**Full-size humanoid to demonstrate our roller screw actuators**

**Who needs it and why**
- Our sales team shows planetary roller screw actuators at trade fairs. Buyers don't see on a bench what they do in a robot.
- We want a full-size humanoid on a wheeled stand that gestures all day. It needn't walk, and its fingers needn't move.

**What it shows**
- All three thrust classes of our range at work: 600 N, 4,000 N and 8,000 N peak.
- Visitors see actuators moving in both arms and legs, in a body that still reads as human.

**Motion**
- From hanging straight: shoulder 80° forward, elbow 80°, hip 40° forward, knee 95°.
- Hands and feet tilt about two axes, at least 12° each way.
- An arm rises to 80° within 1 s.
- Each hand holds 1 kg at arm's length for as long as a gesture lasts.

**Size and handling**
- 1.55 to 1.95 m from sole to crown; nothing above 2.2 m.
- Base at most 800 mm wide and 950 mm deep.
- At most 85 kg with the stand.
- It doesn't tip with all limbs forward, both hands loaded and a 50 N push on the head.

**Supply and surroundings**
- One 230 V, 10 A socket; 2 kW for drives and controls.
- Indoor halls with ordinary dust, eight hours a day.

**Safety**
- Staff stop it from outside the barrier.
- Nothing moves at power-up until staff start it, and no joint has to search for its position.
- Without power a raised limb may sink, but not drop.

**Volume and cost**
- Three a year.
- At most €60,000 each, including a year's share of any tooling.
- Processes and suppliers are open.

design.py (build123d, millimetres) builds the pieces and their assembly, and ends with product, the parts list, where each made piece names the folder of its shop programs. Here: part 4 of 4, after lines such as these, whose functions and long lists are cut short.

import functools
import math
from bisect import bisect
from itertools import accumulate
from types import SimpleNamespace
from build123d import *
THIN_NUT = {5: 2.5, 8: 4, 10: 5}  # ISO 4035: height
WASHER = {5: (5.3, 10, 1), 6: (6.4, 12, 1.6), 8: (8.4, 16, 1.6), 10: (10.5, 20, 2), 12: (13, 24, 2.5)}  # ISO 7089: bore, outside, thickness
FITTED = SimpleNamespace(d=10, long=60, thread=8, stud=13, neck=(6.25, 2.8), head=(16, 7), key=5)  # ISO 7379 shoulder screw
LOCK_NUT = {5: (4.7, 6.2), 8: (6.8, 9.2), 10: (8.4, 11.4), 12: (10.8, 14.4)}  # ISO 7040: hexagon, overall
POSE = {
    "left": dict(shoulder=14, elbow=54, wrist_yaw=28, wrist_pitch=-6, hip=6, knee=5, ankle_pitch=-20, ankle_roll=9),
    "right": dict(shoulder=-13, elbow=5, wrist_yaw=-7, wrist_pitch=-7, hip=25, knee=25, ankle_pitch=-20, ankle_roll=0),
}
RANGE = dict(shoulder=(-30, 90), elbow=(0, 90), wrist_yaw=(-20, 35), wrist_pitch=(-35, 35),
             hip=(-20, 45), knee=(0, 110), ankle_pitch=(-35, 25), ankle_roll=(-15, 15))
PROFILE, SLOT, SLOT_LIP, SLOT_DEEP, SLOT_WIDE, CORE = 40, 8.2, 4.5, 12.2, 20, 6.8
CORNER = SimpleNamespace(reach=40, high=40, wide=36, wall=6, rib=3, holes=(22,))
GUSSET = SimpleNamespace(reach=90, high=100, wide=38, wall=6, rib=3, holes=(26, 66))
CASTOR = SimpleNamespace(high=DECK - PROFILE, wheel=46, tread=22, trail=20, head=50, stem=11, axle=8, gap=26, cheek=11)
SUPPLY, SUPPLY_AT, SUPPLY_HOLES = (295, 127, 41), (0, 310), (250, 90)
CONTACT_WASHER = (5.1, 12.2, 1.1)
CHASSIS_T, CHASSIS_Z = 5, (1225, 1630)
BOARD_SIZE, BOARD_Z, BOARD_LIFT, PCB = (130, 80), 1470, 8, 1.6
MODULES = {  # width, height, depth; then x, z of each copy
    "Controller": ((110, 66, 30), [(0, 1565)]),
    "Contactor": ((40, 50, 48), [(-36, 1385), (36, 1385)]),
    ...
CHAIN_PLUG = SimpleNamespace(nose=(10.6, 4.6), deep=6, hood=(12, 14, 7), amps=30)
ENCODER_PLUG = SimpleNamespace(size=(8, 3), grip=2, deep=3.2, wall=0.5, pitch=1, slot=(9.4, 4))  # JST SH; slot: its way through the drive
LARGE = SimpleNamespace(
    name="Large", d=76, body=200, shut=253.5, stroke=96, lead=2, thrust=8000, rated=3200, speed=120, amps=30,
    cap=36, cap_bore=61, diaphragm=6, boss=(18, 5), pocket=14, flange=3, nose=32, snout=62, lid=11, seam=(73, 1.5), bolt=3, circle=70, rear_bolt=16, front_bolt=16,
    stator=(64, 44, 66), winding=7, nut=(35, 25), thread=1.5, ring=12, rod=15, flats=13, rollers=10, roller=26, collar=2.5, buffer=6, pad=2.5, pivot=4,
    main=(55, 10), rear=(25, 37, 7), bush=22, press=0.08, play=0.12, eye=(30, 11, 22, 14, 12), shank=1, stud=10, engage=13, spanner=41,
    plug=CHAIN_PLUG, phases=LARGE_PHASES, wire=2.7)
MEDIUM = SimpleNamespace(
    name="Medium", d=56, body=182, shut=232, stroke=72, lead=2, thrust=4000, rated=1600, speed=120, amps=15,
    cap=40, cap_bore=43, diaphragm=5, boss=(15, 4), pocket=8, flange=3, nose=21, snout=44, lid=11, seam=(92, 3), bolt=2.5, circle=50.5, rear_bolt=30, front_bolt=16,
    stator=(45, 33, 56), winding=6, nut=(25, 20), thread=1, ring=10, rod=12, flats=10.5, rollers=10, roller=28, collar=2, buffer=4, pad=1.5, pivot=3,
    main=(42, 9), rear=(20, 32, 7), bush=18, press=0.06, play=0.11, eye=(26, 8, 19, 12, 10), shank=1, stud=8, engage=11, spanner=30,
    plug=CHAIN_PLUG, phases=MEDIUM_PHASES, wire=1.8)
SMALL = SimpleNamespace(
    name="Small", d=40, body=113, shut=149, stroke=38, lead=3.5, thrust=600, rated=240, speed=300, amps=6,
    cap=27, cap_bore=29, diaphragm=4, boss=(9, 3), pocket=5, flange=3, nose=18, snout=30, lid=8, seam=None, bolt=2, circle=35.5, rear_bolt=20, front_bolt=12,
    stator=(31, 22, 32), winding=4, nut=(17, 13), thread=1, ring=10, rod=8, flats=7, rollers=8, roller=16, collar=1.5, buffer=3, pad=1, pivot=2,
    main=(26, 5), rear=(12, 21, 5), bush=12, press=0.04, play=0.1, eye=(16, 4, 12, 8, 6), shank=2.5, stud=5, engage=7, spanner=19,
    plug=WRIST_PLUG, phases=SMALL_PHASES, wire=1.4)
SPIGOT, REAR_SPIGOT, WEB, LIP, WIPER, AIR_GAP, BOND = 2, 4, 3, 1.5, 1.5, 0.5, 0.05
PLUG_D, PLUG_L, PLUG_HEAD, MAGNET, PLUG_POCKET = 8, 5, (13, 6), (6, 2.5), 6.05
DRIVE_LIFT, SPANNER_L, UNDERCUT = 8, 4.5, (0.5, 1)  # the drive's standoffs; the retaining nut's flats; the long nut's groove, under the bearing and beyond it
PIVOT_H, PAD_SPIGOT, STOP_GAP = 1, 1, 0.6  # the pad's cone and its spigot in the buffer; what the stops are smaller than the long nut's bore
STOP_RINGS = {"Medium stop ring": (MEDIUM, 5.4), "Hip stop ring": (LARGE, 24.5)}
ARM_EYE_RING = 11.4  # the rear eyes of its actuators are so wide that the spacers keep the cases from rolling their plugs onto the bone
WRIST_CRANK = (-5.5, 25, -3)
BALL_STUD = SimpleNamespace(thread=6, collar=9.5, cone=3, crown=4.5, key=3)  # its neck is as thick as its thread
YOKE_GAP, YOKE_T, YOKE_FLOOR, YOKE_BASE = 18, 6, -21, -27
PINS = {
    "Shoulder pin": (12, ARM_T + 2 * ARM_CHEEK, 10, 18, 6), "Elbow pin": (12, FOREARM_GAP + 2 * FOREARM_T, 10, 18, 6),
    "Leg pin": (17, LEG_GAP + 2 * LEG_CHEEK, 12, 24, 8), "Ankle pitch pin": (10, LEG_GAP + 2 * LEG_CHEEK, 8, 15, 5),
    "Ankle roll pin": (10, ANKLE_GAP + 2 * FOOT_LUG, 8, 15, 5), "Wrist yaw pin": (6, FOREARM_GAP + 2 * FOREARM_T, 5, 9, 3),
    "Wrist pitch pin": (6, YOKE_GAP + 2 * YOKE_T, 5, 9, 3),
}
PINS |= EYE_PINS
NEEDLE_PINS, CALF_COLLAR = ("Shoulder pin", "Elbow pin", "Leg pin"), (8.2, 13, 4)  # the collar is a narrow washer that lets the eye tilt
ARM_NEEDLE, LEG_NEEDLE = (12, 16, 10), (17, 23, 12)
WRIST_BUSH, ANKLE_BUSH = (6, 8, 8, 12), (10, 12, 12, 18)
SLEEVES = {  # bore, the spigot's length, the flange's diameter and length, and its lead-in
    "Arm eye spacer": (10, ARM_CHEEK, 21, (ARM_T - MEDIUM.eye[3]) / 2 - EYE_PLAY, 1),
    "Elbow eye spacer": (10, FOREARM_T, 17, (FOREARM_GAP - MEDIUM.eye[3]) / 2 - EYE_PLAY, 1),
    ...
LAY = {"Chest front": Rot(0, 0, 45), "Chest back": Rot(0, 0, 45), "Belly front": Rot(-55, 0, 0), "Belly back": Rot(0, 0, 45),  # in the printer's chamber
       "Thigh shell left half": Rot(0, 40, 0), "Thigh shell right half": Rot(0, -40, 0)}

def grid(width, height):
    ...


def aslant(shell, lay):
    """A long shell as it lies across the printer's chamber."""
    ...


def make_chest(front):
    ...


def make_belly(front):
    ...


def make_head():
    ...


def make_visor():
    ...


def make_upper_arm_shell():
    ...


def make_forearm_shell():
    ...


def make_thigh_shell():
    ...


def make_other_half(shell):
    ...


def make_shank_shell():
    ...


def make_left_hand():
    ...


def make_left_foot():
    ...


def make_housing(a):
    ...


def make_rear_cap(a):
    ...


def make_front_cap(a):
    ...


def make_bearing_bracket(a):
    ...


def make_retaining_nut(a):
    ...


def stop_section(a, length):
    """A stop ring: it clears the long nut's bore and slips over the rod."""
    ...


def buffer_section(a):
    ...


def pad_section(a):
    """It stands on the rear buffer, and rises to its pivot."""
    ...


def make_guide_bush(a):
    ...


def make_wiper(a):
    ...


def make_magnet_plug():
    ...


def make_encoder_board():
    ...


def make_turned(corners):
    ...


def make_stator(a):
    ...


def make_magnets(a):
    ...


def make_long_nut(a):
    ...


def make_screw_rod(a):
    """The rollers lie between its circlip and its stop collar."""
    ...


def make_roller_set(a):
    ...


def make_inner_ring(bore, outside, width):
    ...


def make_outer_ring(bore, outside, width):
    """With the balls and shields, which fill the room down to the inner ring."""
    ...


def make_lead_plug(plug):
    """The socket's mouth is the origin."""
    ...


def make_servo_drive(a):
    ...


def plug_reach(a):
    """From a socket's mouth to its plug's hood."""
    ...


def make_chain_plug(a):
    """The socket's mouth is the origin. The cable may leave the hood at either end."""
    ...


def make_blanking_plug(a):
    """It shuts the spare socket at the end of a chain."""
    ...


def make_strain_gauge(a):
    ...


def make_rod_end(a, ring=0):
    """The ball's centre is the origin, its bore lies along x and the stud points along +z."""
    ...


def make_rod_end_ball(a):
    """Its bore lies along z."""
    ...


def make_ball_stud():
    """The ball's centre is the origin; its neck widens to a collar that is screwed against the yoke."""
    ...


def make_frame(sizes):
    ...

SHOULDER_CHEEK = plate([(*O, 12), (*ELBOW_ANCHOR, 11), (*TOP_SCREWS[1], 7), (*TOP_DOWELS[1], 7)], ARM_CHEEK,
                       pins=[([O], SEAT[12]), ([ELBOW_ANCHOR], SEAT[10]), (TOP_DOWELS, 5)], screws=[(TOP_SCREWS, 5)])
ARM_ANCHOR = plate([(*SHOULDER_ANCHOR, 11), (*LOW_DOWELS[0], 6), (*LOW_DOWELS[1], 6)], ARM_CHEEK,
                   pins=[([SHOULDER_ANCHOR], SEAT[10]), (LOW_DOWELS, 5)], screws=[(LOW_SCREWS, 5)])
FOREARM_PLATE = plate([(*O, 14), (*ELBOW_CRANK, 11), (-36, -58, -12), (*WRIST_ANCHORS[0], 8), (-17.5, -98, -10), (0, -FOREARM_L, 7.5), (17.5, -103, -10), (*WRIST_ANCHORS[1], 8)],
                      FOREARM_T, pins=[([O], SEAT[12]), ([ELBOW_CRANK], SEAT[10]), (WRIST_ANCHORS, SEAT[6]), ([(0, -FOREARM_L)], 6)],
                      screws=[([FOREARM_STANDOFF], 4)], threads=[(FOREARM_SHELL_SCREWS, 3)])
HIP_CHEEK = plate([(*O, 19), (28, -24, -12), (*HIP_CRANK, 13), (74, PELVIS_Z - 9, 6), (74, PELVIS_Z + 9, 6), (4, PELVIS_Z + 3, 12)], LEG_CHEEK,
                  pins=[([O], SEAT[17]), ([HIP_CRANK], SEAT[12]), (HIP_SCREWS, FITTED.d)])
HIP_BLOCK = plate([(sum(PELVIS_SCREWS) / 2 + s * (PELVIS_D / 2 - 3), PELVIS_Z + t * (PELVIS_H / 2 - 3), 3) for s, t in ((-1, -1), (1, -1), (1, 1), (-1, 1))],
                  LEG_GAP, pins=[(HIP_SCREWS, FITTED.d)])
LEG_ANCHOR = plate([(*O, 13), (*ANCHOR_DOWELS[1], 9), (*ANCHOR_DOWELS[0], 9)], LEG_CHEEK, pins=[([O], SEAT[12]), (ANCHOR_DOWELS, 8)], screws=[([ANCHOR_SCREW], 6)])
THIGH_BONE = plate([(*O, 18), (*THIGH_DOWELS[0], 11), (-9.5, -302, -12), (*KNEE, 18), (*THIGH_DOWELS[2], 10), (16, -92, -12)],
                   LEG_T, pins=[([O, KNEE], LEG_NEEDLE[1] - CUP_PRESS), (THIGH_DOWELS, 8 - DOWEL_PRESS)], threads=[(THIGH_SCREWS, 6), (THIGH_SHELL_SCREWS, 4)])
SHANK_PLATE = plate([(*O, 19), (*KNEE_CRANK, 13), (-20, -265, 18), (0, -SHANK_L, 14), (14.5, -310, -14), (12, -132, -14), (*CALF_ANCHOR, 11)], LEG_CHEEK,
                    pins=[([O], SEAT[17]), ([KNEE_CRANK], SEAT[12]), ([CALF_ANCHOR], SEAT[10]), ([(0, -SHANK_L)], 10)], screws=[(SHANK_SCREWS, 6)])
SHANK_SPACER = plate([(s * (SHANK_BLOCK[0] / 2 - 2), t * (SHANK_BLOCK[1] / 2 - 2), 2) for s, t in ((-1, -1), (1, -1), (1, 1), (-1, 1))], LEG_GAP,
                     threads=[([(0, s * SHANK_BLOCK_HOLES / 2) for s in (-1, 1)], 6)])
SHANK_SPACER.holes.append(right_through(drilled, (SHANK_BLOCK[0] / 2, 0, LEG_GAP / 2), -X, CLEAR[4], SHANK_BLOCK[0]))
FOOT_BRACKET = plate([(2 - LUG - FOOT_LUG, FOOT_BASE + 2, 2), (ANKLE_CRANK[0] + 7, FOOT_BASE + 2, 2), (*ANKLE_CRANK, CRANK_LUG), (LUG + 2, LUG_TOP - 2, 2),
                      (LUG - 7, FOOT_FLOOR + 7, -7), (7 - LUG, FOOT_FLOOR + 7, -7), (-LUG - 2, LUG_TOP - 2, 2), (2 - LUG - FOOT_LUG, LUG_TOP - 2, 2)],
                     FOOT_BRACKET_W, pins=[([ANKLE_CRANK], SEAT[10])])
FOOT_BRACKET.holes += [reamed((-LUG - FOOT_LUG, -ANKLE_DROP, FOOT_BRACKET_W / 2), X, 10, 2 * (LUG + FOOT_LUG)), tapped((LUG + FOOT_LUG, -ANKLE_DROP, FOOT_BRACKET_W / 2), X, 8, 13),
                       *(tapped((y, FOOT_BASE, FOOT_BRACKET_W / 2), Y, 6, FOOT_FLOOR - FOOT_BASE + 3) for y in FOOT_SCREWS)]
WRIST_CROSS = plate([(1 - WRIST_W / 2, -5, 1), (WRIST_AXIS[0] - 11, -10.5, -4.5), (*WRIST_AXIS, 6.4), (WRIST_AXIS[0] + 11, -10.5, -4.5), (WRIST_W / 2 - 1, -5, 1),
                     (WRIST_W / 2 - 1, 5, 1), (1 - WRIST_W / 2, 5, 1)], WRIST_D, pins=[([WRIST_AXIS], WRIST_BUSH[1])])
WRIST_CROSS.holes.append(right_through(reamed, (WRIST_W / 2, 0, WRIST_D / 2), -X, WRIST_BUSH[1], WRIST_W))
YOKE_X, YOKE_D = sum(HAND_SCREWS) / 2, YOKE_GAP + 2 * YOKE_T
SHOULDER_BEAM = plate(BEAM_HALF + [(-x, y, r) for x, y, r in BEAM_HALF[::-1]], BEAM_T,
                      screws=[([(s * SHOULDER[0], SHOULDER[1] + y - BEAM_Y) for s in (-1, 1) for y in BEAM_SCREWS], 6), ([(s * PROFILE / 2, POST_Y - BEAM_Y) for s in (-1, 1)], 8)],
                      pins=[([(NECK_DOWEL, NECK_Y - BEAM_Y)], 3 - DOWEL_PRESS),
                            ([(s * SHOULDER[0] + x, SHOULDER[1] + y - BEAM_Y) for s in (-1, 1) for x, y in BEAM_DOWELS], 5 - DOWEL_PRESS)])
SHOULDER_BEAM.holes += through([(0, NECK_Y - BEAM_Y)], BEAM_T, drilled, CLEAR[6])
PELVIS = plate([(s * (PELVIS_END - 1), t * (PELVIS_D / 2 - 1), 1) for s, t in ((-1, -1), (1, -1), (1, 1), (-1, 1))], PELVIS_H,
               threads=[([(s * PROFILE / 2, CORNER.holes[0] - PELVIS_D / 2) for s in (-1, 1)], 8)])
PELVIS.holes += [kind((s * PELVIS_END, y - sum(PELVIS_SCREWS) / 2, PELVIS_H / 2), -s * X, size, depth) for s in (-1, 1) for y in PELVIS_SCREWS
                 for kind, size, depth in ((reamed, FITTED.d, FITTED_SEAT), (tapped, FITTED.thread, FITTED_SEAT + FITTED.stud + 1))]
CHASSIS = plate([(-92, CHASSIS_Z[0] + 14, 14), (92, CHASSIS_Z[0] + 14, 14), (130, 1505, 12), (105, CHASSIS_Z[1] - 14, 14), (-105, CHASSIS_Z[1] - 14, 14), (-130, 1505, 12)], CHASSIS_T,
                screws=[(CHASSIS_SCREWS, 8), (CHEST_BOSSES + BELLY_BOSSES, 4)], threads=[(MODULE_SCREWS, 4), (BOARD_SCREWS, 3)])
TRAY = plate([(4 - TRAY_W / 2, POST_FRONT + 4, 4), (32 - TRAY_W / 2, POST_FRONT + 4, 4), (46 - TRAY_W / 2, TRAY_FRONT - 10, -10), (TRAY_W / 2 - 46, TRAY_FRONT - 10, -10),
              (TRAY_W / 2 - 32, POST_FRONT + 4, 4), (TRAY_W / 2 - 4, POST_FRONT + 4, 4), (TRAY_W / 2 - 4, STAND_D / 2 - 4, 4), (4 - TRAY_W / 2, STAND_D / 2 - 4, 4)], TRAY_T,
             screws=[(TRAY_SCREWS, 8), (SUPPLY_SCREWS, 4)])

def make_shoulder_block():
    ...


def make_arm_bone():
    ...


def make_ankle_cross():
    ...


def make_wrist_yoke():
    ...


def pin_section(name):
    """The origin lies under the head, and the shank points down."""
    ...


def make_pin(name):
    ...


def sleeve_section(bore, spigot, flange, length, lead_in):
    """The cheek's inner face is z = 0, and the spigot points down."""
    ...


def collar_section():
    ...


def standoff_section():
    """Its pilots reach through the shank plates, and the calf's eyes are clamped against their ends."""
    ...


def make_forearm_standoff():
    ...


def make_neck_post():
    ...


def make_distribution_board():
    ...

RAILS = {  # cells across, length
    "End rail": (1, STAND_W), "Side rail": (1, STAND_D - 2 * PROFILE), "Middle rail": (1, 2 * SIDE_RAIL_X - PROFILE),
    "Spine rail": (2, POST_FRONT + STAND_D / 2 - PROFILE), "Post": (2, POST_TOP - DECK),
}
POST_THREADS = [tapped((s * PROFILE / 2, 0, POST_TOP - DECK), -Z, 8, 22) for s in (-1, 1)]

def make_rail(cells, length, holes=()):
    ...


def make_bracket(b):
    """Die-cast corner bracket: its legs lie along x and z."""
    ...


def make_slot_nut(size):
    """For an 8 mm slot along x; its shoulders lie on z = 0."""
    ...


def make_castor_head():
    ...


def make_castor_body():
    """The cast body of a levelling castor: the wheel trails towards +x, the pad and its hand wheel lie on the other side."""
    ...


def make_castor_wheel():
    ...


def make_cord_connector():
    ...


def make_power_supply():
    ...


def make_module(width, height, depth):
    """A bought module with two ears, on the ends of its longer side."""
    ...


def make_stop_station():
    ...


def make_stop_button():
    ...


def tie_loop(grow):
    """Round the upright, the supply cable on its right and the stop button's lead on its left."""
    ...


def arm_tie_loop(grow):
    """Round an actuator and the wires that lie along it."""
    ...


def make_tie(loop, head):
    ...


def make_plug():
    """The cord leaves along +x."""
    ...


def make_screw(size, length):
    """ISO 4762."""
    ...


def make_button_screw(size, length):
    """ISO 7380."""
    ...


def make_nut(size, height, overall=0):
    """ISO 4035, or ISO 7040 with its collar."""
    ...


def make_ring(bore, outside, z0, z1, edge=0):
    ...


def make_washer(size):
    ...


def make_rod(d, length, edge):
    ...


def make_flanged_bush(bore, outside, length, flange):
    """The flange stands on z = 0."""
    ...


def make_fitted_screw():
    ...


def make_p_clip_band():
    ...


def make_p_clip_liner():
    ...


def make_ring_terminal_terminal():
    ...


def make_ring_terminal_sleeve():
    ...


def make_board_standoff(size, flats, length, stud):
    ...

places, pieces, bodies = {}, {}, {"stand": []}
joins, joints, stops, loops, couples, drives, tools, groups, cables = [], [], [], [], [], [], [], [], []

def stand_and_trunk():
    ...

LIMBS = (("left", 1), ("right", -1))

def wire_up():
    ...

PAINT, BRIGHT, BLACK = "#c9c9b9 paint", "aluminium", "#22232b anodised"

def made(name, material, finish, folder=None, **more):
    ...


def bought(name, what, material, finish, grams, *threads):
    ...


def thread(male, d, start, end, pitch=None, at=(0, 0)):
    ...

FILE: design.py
def list_pieces():
    for name in ("Chest front", "Chest back", "Belly front", "Belly back", "Head", "Shank shell", "Left hand", "Right hand", "Left foot", "Right foot",
                 *(f"{limb} shell {half} half" for limb in ("Upper arm", "Forearm", "Thigh") for half in ("left", "right"))):
        made(name, "PA12", PAINT)
    made("Visor", "resin", "#0b0b18 plastic")
    for name in ("Shoulder block", "Shoulder cheek", "Arm anchor plate", "Forearm plate", "Wrist yoke", "Hip cheek", "Hip block", "Leg anchor plate",
                 "Thigh bone", "Shank plate", "Shank spacer", "Foot bracket", "Pelvis bar", "Shoulder beam", "Forearm standoff", *STOP_RINGS):
        made(name, "aluminium 7075-T6", BRIGHT)
    made("Arm bone", "aluminium 7075-T6", BLACK)
    for name in ("Neck post", "Chassis plate", "Supply tray"):
        made(name, "aluminium 6061-T6", BRIGHT)
    for name in RAILS:
        made(name, "aluminium 6063-T6", BRIGHT)
    for name in ("Wrist cross", "Ankle cross", "Calf standoff", "Calf collar"):
        made(name, "alloy steel 42CrMo4", "blackened steel")
    for name, sizes in PINS.items():
        corners = pin_section(name)
        made(name, "case-hardening steel 16MnCr5" if name in NEEDLE_PINS else "alloy steel 42CrMo4", "blackened steel", threads=[thread(True, sizes[2], corners[0][1], corners[2][1])])
    for name in SLEEVES:
        made(name, *(("phosphor bronze", "bronze") if "thrust" in name else ("alloy steel 42CrMo4", "nickel")))
    made("Magnet plug", "aluminium 6061-T6", BRIGHT)
    made("Encoder board", "FR4", "green")
    made("Distribution board", "FR4", "green")

    for a, tilt, grams in ((LARGE, 9, (880, 240, 78, 22, 45, 46, 24)), (MEDIUM, 20, (360, 130, 42, 18, 28, 26, 16)), (SMALL, 20, (98, 27, 8, 6, 12, 5, 4.3))):
        n, (stator, magnets, main, rear, servo, eye, ball) = a.name, grams
        for part in ("housing", "rear cap", "front cap", "bearing bracket"):
            made(f"{n} {part}", "aluminium 7075-T6", BLACK)
        for part in ("retaining nut", "thrust pad"):
            made(f"{n} {part}", "alloy steel 42CrMo4", "blackened steel")
        made(f"{n} guide bush", "phosphor bronze", "bronze")
        made(f"{n} wiper", "rubber NBR", "black rubber")
        motor = f"frameless torque motor {a.stator[0]} x {a.stator[2]}, bore {a.nut[0]}, 48 V, {a.speed / a.lead * 60:.0f} rpm, {a.thrust * a.lead / 2000 / math.pi / 0.78:.1f} N m at {a.amps} A peak"
        bought(f"{n} stator", motor, "laminated silicon steel, copper", "copper", stator)
        bought(f"{n} magnets", motor, "neodymium magnets on a steel ring", "nickel", magnets)
        unit = f"inverted planetary roller screw {a.rod} x {a.lead}, {a.rollers} rollers, stroke {a.stroke}, with a stop collar on the rod, 60 HRC"
        steel = lambda outside, bore, length: round(7.8e-3 * math.pi / 4 * (outside ** 2 - bore ** 2) * length, 1)
        bought(f"{n} long nut", unit, "bearing steel", "steel", steel(*a.nut, a.nut_end - a.tail), thread(True, a.nut[0], a.mouth - SPIGOT + UNDERCUT[1], a.nut_end, a.thread))
        bought(f"{n} roller set", unit, "bearing steel", "steel", steel(a.nut[1] - (a.nut[1] - a.rod) / 2, a.rod, a.roller))
        tip = a.shut - a.neck
        bought(f"{n} screw rod", unit, "alloy steel", "chrome", round(steel(a.rod, 0, tip - a.rod_start - a.engage) + steel(a.nut[1], a.rod, a.collar)),
               thread(False, a.stud, tip, tip - a.engage - 3))
        for name, what, weight in (("main", f"four-point contact ball bearing {a.nut[0]} x {a.main[0]} x {a.main[1]}", main),
                                   ("rear", "deep-groove ball bearing {} x {} x {}".format(*a.rear), rear)):
            bought(f"{n} {name} bearing inner", what, "bearing steel", "steel", round(0.35 * weight, 1))
            bought(f"{n} {name} bearing outer", what, "bearing steel", "steel", round(0.65 * weight, 1))
        bought(f"{n} servo drive", f"round servo drive board 48 V {a.amps} A peak with CAN, encoder and strain gauge inputs, travel limits of its own, "
               "and a normally closed relay that shorts the motor's phases without power", "FR4", "green", servo)
        bought(f"{n} chain plug", f"keyed right-angle plug, 2 poles 48 V {a.plug.amps} A and 2 for CAN, with strain relief, for a wall of {plug_reach(a):.0f}",
               "PA6", "black plastic", 4 if a.plug is CHAIN_PLUG else 1.8)
        bought(f"{n} blanking plug", f"blanking plug for the keyed {a.plug.amps} A socket, for a wall of {plug_reach(a):.0f}", "PA6", "black plastic", 0.9 if a.plug is CHAIN_PLUG else 0.4)
        bought(f"{n} phase plug", f"keyed side-entry plug, 3 poles {a.phases.amps} A, pitch {a.phases.pitch}", "PA6", "yellow plastic", round(a.phases.amps / 25, 1))
        bought(f"{n} buffer", f"polyurethane buffer washer {a.rod + 1} x {a.nut[1] - STOP_GAP:g} x {a.buffer}, 95 Shore A", "polyurethane rubber", "#d8a030 rubber",
               round(steel(a.nut[1] - STOP_GAP, a.rod + 1, a.buffer) / 6.5, 1))
        bought(f"{n} strain gauge", f"full-bridge foil strain gauge 350 ohm, {a.cap_bore - 6} across", "polyimide", "#b06a20 plastic", 0.2)
        end = f"rod end M{a.stud} to order, male, short stud threaded up to the eye, bore {a.eye[4]}, tilts {tilt} degrees"
        bought(f"{n} rod end", end, "steel", "zinc steel", eye, thread(True, a.stud, a.eye[0] / 2, a.neck + a.engage))
        bought(f"{n} rod end ball", end, "bearing steel", "chrome", ball)
    end = f"rod end M{MEDIUM.stud} to order, male, short stud threaded up to the eye, bore {MEDIUM.eye[4]}, ring {ARM_EYE_RING} wide, tilts 2 degrees"
    bought("Arm rod end", end, "steel", "zinc steel", 33, thread(True, MEDIUM.stud, MEDIUM.eye[0] / 2, MEDIUM.neck + MEDIUM.engage))
    bought("Arm rod end ball", end, "bearing steel", "chrome", pieces["Medium rod end ball"]["grams"])
    joint = f"ball joint M{SMALL.stud} to order, male, with a hardened ball stud M{BALL_STUD.thread}, tilts 40 degrees"
    face = YOKE_D / 2 - WRIST_CRANK[1]
    bought("Wrist ball joint", joint, "steel", "zinc steel", 5, thread(True, SMALL.stud, SMALL.eye[0] / 2, SMALL.neck + SMALL.engage))
    bought("Wrist ball stud", joint, "alloy steel 12.9", "chrome", 9.5, thread(True, BALL_STUD.thread, face, face - YOKE_T + 0.2))
    bought("Encoder plug", "keyed plug JST SH, 6 poles, pitch 1", "PBT", "white plastic", 0.1)
    bought("Encoder magnet", "encoder magnet 6 x 2.5, NdFeB N35H, two poles, diametrically magnetised", "neodymium", "nickel", 0.5)
    for name, standard, sizes in (("Thin nut", "ISO4035", THIN_NUT), ("Lock nut", "ISO7040", LOCK_NUT), ("Washer", "ISO7089", WASHER)):
        pieces.update({f"{name} M{size}": {"bought": f"{standard} M{size}"} for size in sizes})
    pieces["Insert M4"] = {"bought": "INSERT M4x8"}
    for d, length, grams in ((3, 12, 0.7), (5, 20, 3.1), (5, 35, 5.4), (8, 45, 17.7)):
        bought(f"Dowel {d}x{length}", f"hardened dowel pin {d} m6 x {length}, steel, ISO 8734", "hardened steel, 60 HRC", "ground steel", grams)
    bought("Fitted screw", "shoulder screw 10 x 60, M8, ISO 7379, 12.9", "alloy steel 12.9", "blackened steel", 51,
           thread(True, FITTED.thread, -FITTED.long - FITTED.neck[1], -FITTED.long - FITTED.stud))
    clip, terminal = "P-clip 7 mm, band 12 wide, rubber-lined steel, M5", "crimp ring terminal M5, blue, 1.5-2.5 mm2"
    bought("Cord clip band", clip, "zinc steel", "zinc steel", 4.7)
    bought("Cord clip liner", clip, "rubber", "black rubber", 0.8)
    pieces["Cord clip liner"]["flexible"] = True
    bought("Contact washer", "serrated contact washer M5, 12.2 x 1.1, bites through anodising", "spring steel", "zinc steel", 0.8)
    bought("Earth terminal", terminal, "copper, tinned", "tin", 0.76)
    bought("Earth terminal sleeve", terminal, "pvc", "blue plastic", 0.09)
    bought("Arm needle bearing", "drawn cup needle bearing HK1210, 12 x 16 x 10", "bearing steel", "steel", 4.6)
    bought("Leg needle bearing", "drawn cup needle bearing HK1712, 17 x 23 x 12", "bearing steel", "steel", 12)
    bought("Wrist bush", "flanged composite bush 6 x 8 x 8, flange 12", "steel, bronze and PTFE", "bronze", 1.7)
    bought("Ankle bush", "flanged composite bush 10 x 12 x 12, flange 18", "steel, bronze and PTFE", "bronze", 4)
    bought("Corner bracket", "die-cast corner bracket 40 x 40 for profile, slot 8", "aluminium", BRIGHT, 54)
    bought("Gusset", "die-cast gusset bracket 90 x 100 for profile, slot 8", "aluminium", BRIGHT, 175)
    for size in (5, 8):
        bought(f"Slot nut M{size}", f"T-slot nut for profile, slot 8, M{size}, drop-in, steel", "mild steel", "zinc steel", 13, thread(False, size, 1.2, -6.4))
    castor = "levelling swivel castor 46 x 22, M8 stem, 60 kg"
    bought("Castor head", castor, "steel", "zinc steel", 70, thread(True, 8, 0, CASTOR.stem))
    bought("Castor body", castor, "aluminium", "#dcd6c4 paint", 230)
    bought("Castor wheel", castor, "PA6", "black plastic", 40)
    bought("Power supply", "enclosed power supply 230 V to 48 V 2000 W, with a fused IEC 60320 C14 inlet, mains switch, current limit and covered terminals",
           "aluminium", BRIGHT, 1950, *(thread(False, 4, 0, 6, at=spot) for spot in grid(*SUPPLY_HOLES)))
    stop = ("hand-held control station with a cable gland and a lead of 5 m, 6 pairs: emergency stop with a 40 mm head and 2 NC contacts; reset, start and pause buttons; "
            "key switch for off, set-up and show; USB service socket with an RS-485 converter")
    bought("Stop station", stop, "PC", "yellow plastic", 430)
    bought("Stop button", stop, "PC", "red plastic", 15)
    for name, around_what in (("Tie", "the upright"), ("Arm tie", "an actuator")):
        bought(name, f"nylon tie 3.6 x 300, drawn round {around_what}", "PA6", "white plastic", 1.3)
        pieces[name]["flexible"] = True
    bought("Cord connector", "moulded cord connector IEC 60320 C13, 250 V 10 A", "PVC", "black plastic", 22)
    bought("Mains plug", "moulded three-pin mains plug 250 V 16 A", "PVC", "black plastic", 35)
    bought("Controller", "motion controller 24 V 10 W with CAN, 8 inputs and an RS-485 service port", "aluminium", "dark grey paint", 280)
    bought("Contactor", "two-pole DC contactor 48 V 50 A, coil 24 V, with mirror contact", "PA6-GF30", "black plastic", 190)
    bought("Fuse holder", "fuse holder with a blade fuse 3 A 58 V and a through terminal", "PA6-GF30", "black plastic", 25)
    bought("Safety relay", "two-channel safety relay 24 V with delayed outputs and manual reset", "PC", "yellow plastic", 170)
    bought("Precharge unit", "solid-state precharge unit 48 V 60 A: 10 ohm, bypassed once the bus is charged", "aluminium", BRIGHT, 60)
    bought("Converter", "DC converter 48 V to 24 V 60 W", "aluminium", BRIGHT, 120)
    bought("Brake unit", "shunt regulator with braking resistor, 48 V 100 W, 10 A peak", "aluminium", BRIGHT, 210)
    bought("Terminal block", "plug-in terminal block, 12 poles in two rows, 24 V 4 A, keyed", "PA6", "grey plastic", 20)
    bought("Drive standoff", f"hexagon standoff M2 x {DRIVE_LIFT}, male-female", "brass", "brass", 0.7, thread(True, 2, 0, -5), thread(False, 2, DRIVE_LIFT, DRIVE_LIFT - 6))
    bought("Board standoff", "hexagon standoff M3 x 8, male-female", "brass", "brass", 1.7, thread(True, 3, 0, -CHASSIS_T), thread(False, 3, BOARD_LIFT, BOARD_LIFT - 6))


def gesture(seconds, **angles):
    moves = {}
    for kind, both in angles.items():
        for (side, _), angle in zip(LIMBS, both):
            moves[f"{side} {kind.replace('_', ' ')}"] = angle - POSE[side][kind]
    return {"move": moves, "seconds": seconds}


def copies(piece, shape):
    return [place * shape for place in places[piece]]


if __name__ == "__main__":
    order = stand_and_trunk()
    wire_up()
    list_pieces()
    assembly = Compound(children=[
        *copies("Chest front", aslant(make_chest(True), LAY["Chest front"])),  # Chest front
        *copies("Chest back", aslant(make_chest(False), LAY["Chest back"])),  # Chest back
        *copies("Belly front", aslant(make_belly(True), LAY["Belly front"])),  # Belly front
        *copies("Belly back", aslant(make_belly(False), LAY["Belly back"])),  # Belly back
        *copies("Head", make_head()),  # Head
        *copies("Visor", make_visor()),  # Visor
        *copies("Shank shell", make_shank_shell()),  # Shank shell
        *copies("Left hand", make_left_hand()),  # Left hand
        *copies("Right hand", make_other_half(make_left_hand())),  # Right hand
        *copies("Left foot", make_left_foot()),  # Left foot
        *copies("Right foot", make_other_half(make_left_foot())),  # Right foot
        *copies("Upper arm shell left half", make_upper_arm_shell()),  # Upper arm shell left half
        *copies("Upper arm shell right half", make_other_half(make_upper_arm_shell())),  # Upper arm shell right half
        *copies("Forearm shell left half", make_forearm_shell()),  # Forearm shell left half
        *copies("Forearm shell right half", make_other_half(make_forearm_shell())),  # Forearm shell right half
        *copies("Thigh shell left half", aslant(make_thigh_shell(), LAY["Thigh shell left half"])),  # Thigh shell left half
        *copies("Thigh shell right half", aslant(make_other_half(make_thigh_shell()), LAY["Thigh shell right half"])),  # Thigh shell right half
        *copies("Shoulder cheek", make_frame(SHOULDER_CHEEK)),  # Shoulder cheek
        *copies("Arm anchor plate", make_frame(ARM_ANCHOR)),  # Arm anchor plate
        *copies("Arm bone", make_arm_bone()),  # Arm bone
        *copies("Forearm plate", make_frame(FOREARM_PLATE)),  # Forearm plate
        *copies("Hip cheek", make_frame(HIP_CHEEK)),  # Hip cheek
        *copies("Hip block", make_frame(HIP_BLOCK)),  # Hip block
        *copies("Leg anchor plate", make_frame(LEG_ANCHOR)),  # Leg anchor plate
        *copies("Thigh bone", make_frame(THIGH_BONE)),  # Thigh bone
        *copies("Shank plate", make_frame(SHANK_PLATE)),  # Shank plate
        *copies("Shank spacer", make_frame(SHANK_SPACER)),  # Shank spacer
        *copies("Ankle cross", make_ankle_cross()),  # Ankle cross
        *copies("Foot bracket", make_frame(FOOT_BRACKET)),  # Foot bracket
        *copies("Wrist cross", make_frame(WRIST_CROSS)),  # Wrist cross
        *copies("Shoulder beam", make_frame(SHOULDER_BEAM)),  # Shoulder beam
        *copies("Pelvis bar", make_frame(PELVIS)),  # Pelvis bar
        *copies("Chassis plate", make_frame(CHASSIS)),  # Chassis plate
        *copies("Supply tray", make_frame(TRAY)),  # Supply tray
        *copies("Shoulder block", make_shoulder_block()),  # Shoulder block
        *copies("Wrist yoke", make_wrist_yoke()),  # Wrist yoke
        *copies("Calf standoff", make_turned(standoff_section())),  # Calf standoff
        *copies("Calf collar", make_turned(collar_section())),  # Calf collar
        *copies("Forearm standoff", make_forearm_standoff()),  # Forearm standoff
        *copies("Neck post", make_neck_post()),  # Neck post
        *copies("Distribution board", make_distribution_board()),  # Distribution board
        *copies("Encoder board", make_encoder_board()),  # Encoder board
        *copies("Magnet plug", make_magnet_plug()),  # Magnet plug
        *copies("Shoulder pin", make_pin("Shoulder pin")),  # Shoulder pin
        *copies("Elbow pin", make_pin("Elbow pin")),  # Elbow pin
        *copies("Leg pin", make_pin("Leg pin")),  # Leg pin
        *copies("Ankle pitch pin", make_pin("Ankle pitch pin")),  # Ankle pitch pin
        *copies("Ankle roll pin", make_pin("Ankle roll pin")),  # Ankle roll pin
        *copies("Wrist yaw pin", make_pin("Wrist yaw pin")),  # Wrist yaw pin
        *copies("Wrist pitch pin", make_pin("Wrist pitch pin")),  # Wrist pitch pin
        *copies("Shoulder eye pin", make_pin("Shoulder eye pin")),  # Shoulder eye pin
        *copies("Arm eye pin", make_pin("Arm eye pin")),  # Arm eye pin
        *copies("Elbow eye pin", make_pin("Elbow eye pin")),  # Elbow eye pin
        *copies("Wrist eye pin", make_pin("Wrist eye pin")),  # Wrist eye pin
        *copies("Leg eye pin", make_pin("Leg eye pin")),  # Leg eye pin
        *copies("Calf pin", make_pin("Calf pin")),  # Calf pin
        *copies("Arm eye spacer", make_turned(sleeve_section(*SLEEVES["Arm eye spacer"]))),  # Arm eye spacer
        *copies("Elbow eye spacer", make_turned(sleeve_section(*SLEEVES["Elbow eye spacer"]))),  # Elbow eye spacer
        *copies("Wrist eye spacer", make_turned(sleeve_section(*SLEEVES["Wrist eye spacer"]))),  # Wrist eye spacer

        *copies("Anchor eye spacer", make_turned(sleeve_section(*SLEEVES["Anchor eye spacer"]))),  # Anchor eye spacer
        *copies("Crank eye spacer", make_turned(sleeve_section(*SLEEVES["Crank eye spacer"]))),  # Crank eye spacer
        *copies("Elbow thrust sleeve", make_turned(sleeve_section(*SLEEVES["Elbow thrust sleeve"]))),  # Elbow thrust sleeve
        *copies("Ankle eye spacer", make_turned(sleeve_section(*SLEEVES["Ankle eye spacer"]))),  # Ankle eye spacer
        *copies("Arm thrust sleeve", make_turned(sleeve_section(*SLEEVES["Arm thrust sleeve"]))),  # Arm thrust sleeve
        *copies("Leg thrust sleeve", make_turned(sleeve_section(*SLEEVES["Leg thrust sleeve"]))),  # Leg thrust sleeve
        *copies("Medium stop ring", make_turned(stop_section(*STOP_RINGS["Medium stop ring"]))),  # Medium stop ring
        *copies("Hip stop ring", make_turned(stop_section(*STOP_RINGS["Hip stop ring"]))),  # Hip stop ring
        *copies("End rail", make_rail(*RAILS["End rail"])),  # End rail
        *copies("Side rail", make_rail(*RAILS["Side rail"])),  # Side rail
        *copies("Middle rail", make_rail(*RAILS["Middle rail"])),  # Middle rail
        *copies("Spine rail", make_rail(*RAILS["Spine rail"])),  # Spine rail
        *copies("Post", make_rail(*RAILS["Post"], POST_THREADS)),  # Post
        *copies("Large housing", make_housing(LARGE)),  # Large housing
        *copies("Large rear cap", make_rear_cap(LARGE)),  # Large rear cap
        *copies("Large front cap", make_front_cap(LARGE)),  # Large front cap
        *copies("Large bearing bracket", make_bearing_bracket(LARGE)),  # Large bearing bracket
        *copies("Large retaining nut", make_retaining_nut(LARGE)),  # Large retaining nut
        *copies("Large guide bush", make_guide_bush(LARGE)),  # Large guide bush
        *copies("Large wiper", make_wiper(LARGE)),  # Large wiper
        *copies("Large stator", make_stator(LARGE)),  # Large stator
        *copies("Large magnets", make_magnets(LARGE)),  # Large magnets
        *copies("Large long nut", make_long_nut(LARGE)),  # Large long nut
        *copies("Large roller set", make_roller_set(LARGE)),  # Large roller set
        *copies("Large screw rod", make_screw_rod(LARGE)),  # Large screw rod
        *copies("Large servo drive", make_servo_drive(LARGE)),  # Large servo drive
        *copies("Large phase plug", make_lead_plug(LARGE.phases)),  # Large phase plug
        *copies("Large chain plug", make_chain_plug(LARGE)),  # Large chain plug
        *copies("Large buffer", make_turned(buffer_section(LARGE))),  # Large buffer
        *copies("Large thrust pad", make_turned(pad_section(LARGE))),  # Large thrust pad
        *copies("Large strain gauge", make_strain_gauge(LARGE)),  # Large strain gauge
        *copies("Large rod end", make_rod_end(LARGE)),  # Large rod end
        *copies("Large rod end ball", make_rod_end_ball(LARGE)),  # Large rod end ball
        *copies("Large main bearing inner", make_inner_ring(LARGE.nut[0], *LARGE.main)),  # Large main bearing inner
        *copies("Large rear bearing inner", make_inner_ring(*LARGE.rear)),  # Large rear bearing inner
        *copies("Large main bearing outer", make_outer_ring(LARGE.nut[0], *LARGE.main)),  # Large main bearing outer
        *copies("Large rear bearing outer", make_outer_ring(*LARGE.rear)),  # Large rear bearing outer
        *copies("Medium housing", make_housing(MEDIUM)),  # Medium housing
        *copies("Medium rear cap", make_rear_cap(MEDIUM)),  # Medium rear cap
        *copies("Medium front cap", make_front_cap(MEDIUM)),  # Medium front cap
        *copies("Medium bearing bracket", make_bearing_bracket(MEDIUM)),  # Medium bearing bracket
        *copies("Medium retaining nut", make_retaining_nut(MEDIUM)),  # Medium retaining nut
        *copies("Medium guide bush", make_guide_bush(MEDIUM)),  # Medium guide bush
        *copies("Medium wiper", make_wiper(MEDIUM)),  # Medium wiper
        *copies("Medium stator", make_stator(MEDIUM)),  # Medium stator
        *copies("Medium magnets", make_magnets(MEDIUM)),  # Medium magnets
        *copies("Medium long nut", make_long_nut(MEDIUM)),  # Medium long nut
        *copies("Medium roller set", make_roller_set(MEDIUM)),  # Medium roller set
        *copies("Medium screw rod", make_screw_rod(MEDIUM)),  # Medium screw rod
        *copies("Medium servo drive", make_servo_drive(MEDIUM)),  # Medium servo drive
        *copies("Medium phase plug", make_lead_plug(MEDIUM.phases)),  # Medium phase plug
        *copies("Medium chain plug", make_chain_plug(MEDIUM)),  # Medium chain plug
        *copies("Medium blanking plug", make_blanking_plug(MEDIUM)),  # Medium blanking plug
        *copies("Medium buffer", make_turned(buffer_section(MEDIUM))),  # Medium buffer
        *copies("Medium thrust pad", make_turned(pad_section(MEDIUM))),  # Medium thrust pad
        *copies("Medium strain gauge", make_strain_gauge(MEDIUM)),  # Medium strain gauge
        *copies("Medium rod end", make_rod_end(MEDIUM)),  # Medium rod end
        *copies("Medium rod end ball", make_rod_end_ball(MEDIUM)),  # Medium rod end ball
        *copies("Arm rod end", make_rod_end(MEDIUM, ARM_EYE_RING)),  # Arm rod end
        *copies("Arm rod end ball", make_rod_end_ball(MEDIUM)),  # Arm rod end ball
        *copies("Medium main bearing inner", make_inner_ring(MEDIUM.nut[0], *MEDIUM.main)),  # Medium main bearing inner
        *copies("Medium rear bearing inner", make_inner_ring(*MEDIUM.rear)),  # Medium rear bearing inner
        *copies("Medium main bearing outer", make_outer_ring(MEDIUM.nut[0], *MEDIUM.main)),  # Medium main bearing outer
        *copies("Medium rear bearing outer", make_outer_ring(*MEDIUM.rear)),  # Medium rear bearing outer
        *copies("Small housing", make_housing(SMALL)),  # Small housing
        *copies("Small rear cap", make_rear_cap(SMALL)),  # Small rear cap
        *copies("Small front cap", make_front_cap(SMALL)),  # Small front cap
        *copies("Small bearing bracket", make_bearing_bracket(SMALL)),  # Small bearing bracket
        *copies("Small retaining nut", make_retaining_nut(SMALL)),  # Small retaining nut
        *copies("Small guide bush", make_guide_bush(SMALL)),  # Small guide bush
        *copies("Small wiper", make_wiper(SMALL)),  # Small wiper
        *copies("Small stator", make_stator(SMALL)),  # Small stator
        *copies("Small magnets", make_magnets(SMALL)),  # Small magnets
        *copies("Small long nut", make_long_nut(SMALL)),  # Small long nut
        *copies("Small roller set", make_roller_set(SMALL)),  # Small roller set
        *copies("Small screw rod", make_screw_rod(SMALL)),  # Small screw rod
        *copies("Small servo drive", make_servo_drive(SMALL)),  # Small servo drive
        *copies("Small phase plug", make_lead_plug(SMALL.phases)),  # Small phase plug
        *copies("Small chain plug", make_chain_plug(SMALL)),  # Small chain plug
        *copies("Small blanking plug", make_blanking_plug(SMALL)),  # Small blanking plug
        *copies("Small buffer", make_turned(buffer_section(SMALL))),  # Small buffer
        *copies("Small thrust pad", make_turned(pad_section(SMALL))),  # Small thrust pad
        *copies("Small strain gauge", make_strain_gauge(SMALL)),  # Small strain gauge
        *copies("Small rod end", make_rod_end(SMALL)),  # Small rod end
        *copies("Small rod end ball", make_rod_end_ball(SMALL)),  # Small rod end ball
        *copies("Wrist ball joint", make_rod_end(SMALL)),  # Wrist ball joint
        *copies("Wrist ball stud", make_ball_stud()),  # Wrist ball stud
        *copies("Small main bearing inner", make_inner_ring(SMALL.nut[0], *SMALL.main)),  # Small main bearing inner
        *copies("Small rear bearing inner", make_inner_ring(*SMALL.rear)),  # Small rear bearing inner
        *copies("Small main bearing outer", make_outer_ring(SMALL.nut[0], *SMALL.main)),  # Small main bearing outer
        *copies("Small rear bearing outer", make_outer_ring(*SMALL.rear)),  # Small rear bearing outer
        *copies("Encoder plug", make_lead_plug(ENCODER_PLUG)),  # Encoder plug
        *copies("Encoder magnet", make_rod(*MAGNET, 0.2)),  # Encoder magnet
        *copies("Insert M4", make_ring(4, 5, -8, 0)),  # Insert M4
        *copies("Washer M5", make_washer(5)),  # Washer M5
        *copies("Washer M6", make_washer(6)),  # Washer M6
        *copies("Washer M8", make_washer(8)),  # Washer M8
        *copies("Washer M10", make_washer(10)),  # Washer M10
        *copies("Washer M12", make_washer(12)),  # Washer M12
        *copies("Dowel 3x12", make_rod(3, 12, 0.3)),  # Dowel 3x12
        *copies("Dowel 5x20", make_rod(5, 20, 0.5)),  # Dowel 5x20
        *copies("Dowel 5x35", make_rod(5, 35, 0.5)),  # Dowel 5x35
        *copies("Dowel 8x45", make_rod(8, 45, 0.8)),  # Dowel 8x45
        *copies("Fitted screw", make_fitted_screw()),  # Fitted screw
        *copies("Cord clip band", make_p_clip_band()),  # Cord clip band
        *copies("Cord clip liner", make_p_clip_liner()),  # Cord clip liner
        *copies("Contact washer", make_ring(*CONTACT_WASHER[:2], 0, CONTACT_WASHER[2])),  # Contact washer
        *copies("Earth terminal", make_ring_terminal_terminal()),  # Earth terminal
        *copies("Earth terminal sleeve", make_ring_terminal_sleeve()),  # Earth terminal sleeve
        *copies("Arm needle bearing", make_ring(*ARM_NEEDLE[:2], 0, ARM_NEEDLE[2], 0.3)),  # Arm needle bearing
        *copies("Leg needle bearing", make_ring(*LEG_NEEDLE[:2], 0, LEG_NEEDLE[2], 0.3)),  # Leg needle bearing
        *copies("Wrist bush", make_flanged_bush(*WRIST_BUSH)),  # Wrist bush
        *copies("Ankle bush", make_flanged_bush(*ANKLE_BUSH)),  # Ankle bush
        *copies("Corner bracket", make_bracket(CORNER)),  # Corner bracket
        *copies("Gusset", make_bracket(GUSSET)),  # Gusset
        *copies("Slot nut M5", make_slot_nut(5)),  # Slot nut M5
        *copies("Slot nut M8", make_slot_nut(8)),  # Slot nut M8
        *copies("Castor head", make_castor_head()),  # Castor head
        *copies("Castor body", make_castor_body()),  # Castor body
        *copies("Castor wheel", make_castor_wheel()),  # Castor wheel
        *copies("Power supply", make_power_supply()),  # Power supply
        *copies("Stop station", make_stop_station()),  # Stop station
        *copies("Stop button", make_stop_button()),  # Stop button
        *copies("Board standoff", make_board_standoff(3, 5.5, BOARD_LIFT, CHASSIS_T)),  # Board standoff
        *copies("Drive standoff", make_board_standoff(2, 3.5, DRIVE_LIFT, 5)),  # Drive standoff
        *copies("Controller", make_module(*MODULES["Controller"][0])),  # Controller
        *copies("Contactor", make_module(*MODULES["Contactor"][0])),  # Contactor
        *copies("Fuse holder", make_module(*MODULES["Fuse holder"][0])),  # Fuse holder
        *copies("Precharge unit", make_module(*MODULES["Precharge unit"][0])),  # Precharge unit
        *copies("Safety relay", make_module(*MODULES["Safety relay"][0])),  # Safety relay
        *copies("Converter", make_module(*MODULES["Converter"][0])),  # Converter
        *copies("Brake unit", make_module(*MODULES["Brake unit"][0])),  # Brake unit
        *copies("Terminal block", make_module(*MODULES["Terminal block"][0])),  # Terminal block
        *copies("Tie", make_tie(tie_loop, PROFILE / 2 + 2.5)),  # Tie
        *copies("Arm tie", make_tie(arm_tie_loop, -MEDIUM.d / 2 - 2.5)),  # Arm tie
        *copies("Cord connector", make_cord_connector()),  # Cord connector
        *copies("Mains plug", make_plug()),  # Mains plug
        *copies("Screw M2x5", make_screw(2, 5)),  # Screw M2x5
        *copies("Screw M2x12", make_screw(2, 12)),  # Screw M2x12
        *copies("Screw M2x20", make_screw(2, 20)),  # Screw M2x20
        *copies("Screw M2.5x16", make_screw(2.5, 16)),  # Screw M2.5x16
        *copies("Screw M2.5x30", make_screw(2.5, 30)),  # Screw M2.5x30
        *copies("Screw M3x6", make_screw(3, 6)),  # Screw M3x6
        *copies("Screw M3x8", make_screw(3, 8)),  # Screw M3x8
        *copies("Screw M3x16", make_screw(3, 16)),  # Screw M3x16
        *copies("Screw M4x8", make_screw(4, 8)),  # Screw M4x8
        *copies("Screw M4x10", make_screw(4, 10)),  # Screw M4x10
        *copies("Screw M4x12", make_screw(4, 12)),  # Screw M4x12
        *copies("Screw M4x14", make_screw(4, 14)),  # Screw M4x14
        *copies("Screw M4x18", make_screw(4, 18)),  # Screw M4x18
        *copies("Screw M4x25", make_screw(4, 25)),  # Screw M4x25
        *copies("Button screw M4x12", make_button_screw(4, 12)),  # Button screw M4x12
        *copies("Lock nut M5", make_nut(5, *LOCK_NUT[5])),  # Lock nut M5
        *copies("Thin nut M5", make_nut(5, THIN_NUT[5])),  # Thin nut M5
        *copies("Screw M5x12", make_screw(5, 12)),  # Screw M5x12
        *copies("Screw M5x16", make_screw(5, 16)),  # Screw M5x16
        *copies("Screw M6x20", make_screw(6, 20)),  # Screw M6x20
        *copies("Screw M6x25", make_screw(6, 25)),  # Screw M6x25
        *copies("Lock nut M8", make_nut(8, *LOCK_NUT[8])),  # Lock nut M8
        *copies("Thin nut M8", make_nut(8, THIN_NUT[8])),  # Thin nut M8
        *copies("Screw M8x16", make_screw(8, 16)),  # Screw M8x16
        *copies("Screw M8x35", make_screw(8, 35)),  # Screw M8x35
        *copies("Thin nut M10", make_nut(10, THIN_NUT[10])),  # Thin nut M10
        *copies("Lock nut M10", make_nut(10, *LOCK_NUT[10])),  # Lock nut M10
        *copies("Lock nut M12", make_nut(12, *LOCK_NUT[12])),  # Lock nut M12
    ])

    product = {
        "name": "Humanoid demonstrator of planetary roller screw actuators",
        "yearly": 3,
        "pieces": {name: pieces[name] for name in places},
        "bodies": bodies, "joins": joins, "joints": joints, "stops": stops, "loops": loops, "couples": couples, "drives": drives, "tools": tools,
        # The holes of paired dowels and shoulder screws are reamed through their mates, which are then marked and kept as a set.
        "tolerances": {"together": [["Thigh bone", "Leg anchor plate"], ["Arm bone", "Shoulder cheek"], ["Arm bone", "Arm anchor plate"],
                                    ["Shoulder beam", "Shoulder block"], ["Hip block", "Hip cheek"], ["Hip cheek", "Pelvis bar"]]},
        # Rails. Mains, 230 V 10 A with earth: from the plug through the cord's clip to the supply's fused and switched inlet; its earth goes on to a
        # stud on the stand. 48 V, 42 A: from the supply up the post (2 x 6 mm2), with both poles through two contactors in series and the precharge
        # unit (4.8 A at first, bypassed after 0.5 s), to the distribution board's inlet (50 A). All of that bears the supply's current limit for good.
        # Every branch from the board has a fuse below its plugs' rating: the brake unit (10 A, plug 15 A), each leg (20 A, plugs 30 A; FEP, 2 x 2.5 mm2,
        # below the thigh 2 x 1) and each arm (10 A, plugs 15 A or more; FEP, 2 x 1 mm2, below the elbow 2 x 0.75; both wrist drives together draw 9.6 A).
        # A fuse bears one drive's peak for some seconds; the controller shares out the current within a limb.
        # The CAN pair runs with each limb's power from drive to drive, by keyed plugs that are pushed in from outside.
        # Peak phase currents: knee and hip 30 A; calves, elbow and shoulder 15 A; wrists 6 A. In each actuator short
        # leads join its drive to the stator (three phases), the encoder board (5 V, SPI) and the strain gauges (bridge input).
        # The encoders count their turns without power too, so every joint's angle is known at power-up and nothing is homed. Each drive holds
        # its own travel limits, which are set on the bench: it slows towards them and brakes there, whatever the controller asks.
        # There are no holding brakes and no fans but the supply's own. Without power or on a trip each drive's relay shorts its motor's phases:
        # the rotor is braked at once, and a raised limb creeps down at a few degrees a second.
        # 24 V, 2.5 A: from the converter, which is fed ahead of the contactors through a 3 A fuse, to the controller and the safety relay.
        # The station's lead ends on the terminal block. From there the stop button's two contacts and the reset button go to the safety relay, which
        # tells the controller to ramp down, then drops both contactors. Start, pause and the key switch go to the controller's inputs, and the service
        # socket's pair to its RS-485 port. Reset and power-up only arm the drives: nothing moves until start is pressed. In set-up an axis moves
        # slowly, and only while start is held; joints are zeroed and shows are loaded through the service socket, from outside the barrier.
        # The linkages lie open to be seen and can pinch: the gauges limit their force, and the robot runs behind a barrier, with the stop station outside it.
        "cables": cables, "order": order,
        "show": [
            gesture(1.5, shoulder=(-20, 35), elbow=(10, 65), wrist_yaw=(-10, 25), wrist_pitch=(0, 0), hip=(42, 8), knee=(65, 4), ankle_pitch=(15, -20), ankle_roll=(0, 0)),
            gesture(1.5, shoulder=(35, -20), elbow=(65, 10), wrist_yaw=(25, -10), hip=(8, 42), knee=(4, 65), ankle_pitch=(-20, 15)),
            gesture(1.2, shoulder=(80, 0), elbow=(80, 15), wrist_yaw=(0, 0), wrist_pitch=(-30, 25), hip=(14, 14), knee=(15, 15), ankle_pitch=(0, 0), ankle_roll=(12, 12)),
            gesture(0.8, wrist_pitch=(30, -25), ankle_roll=(-12, -12)),
            gesture(1.2, **{kind: (POSE["left"][kind], POSE["right"][kind]) for kind in RANGE}),
        ],
        "spec": {"grams": 75000, "volts": 230, "watts": 2000},
    }
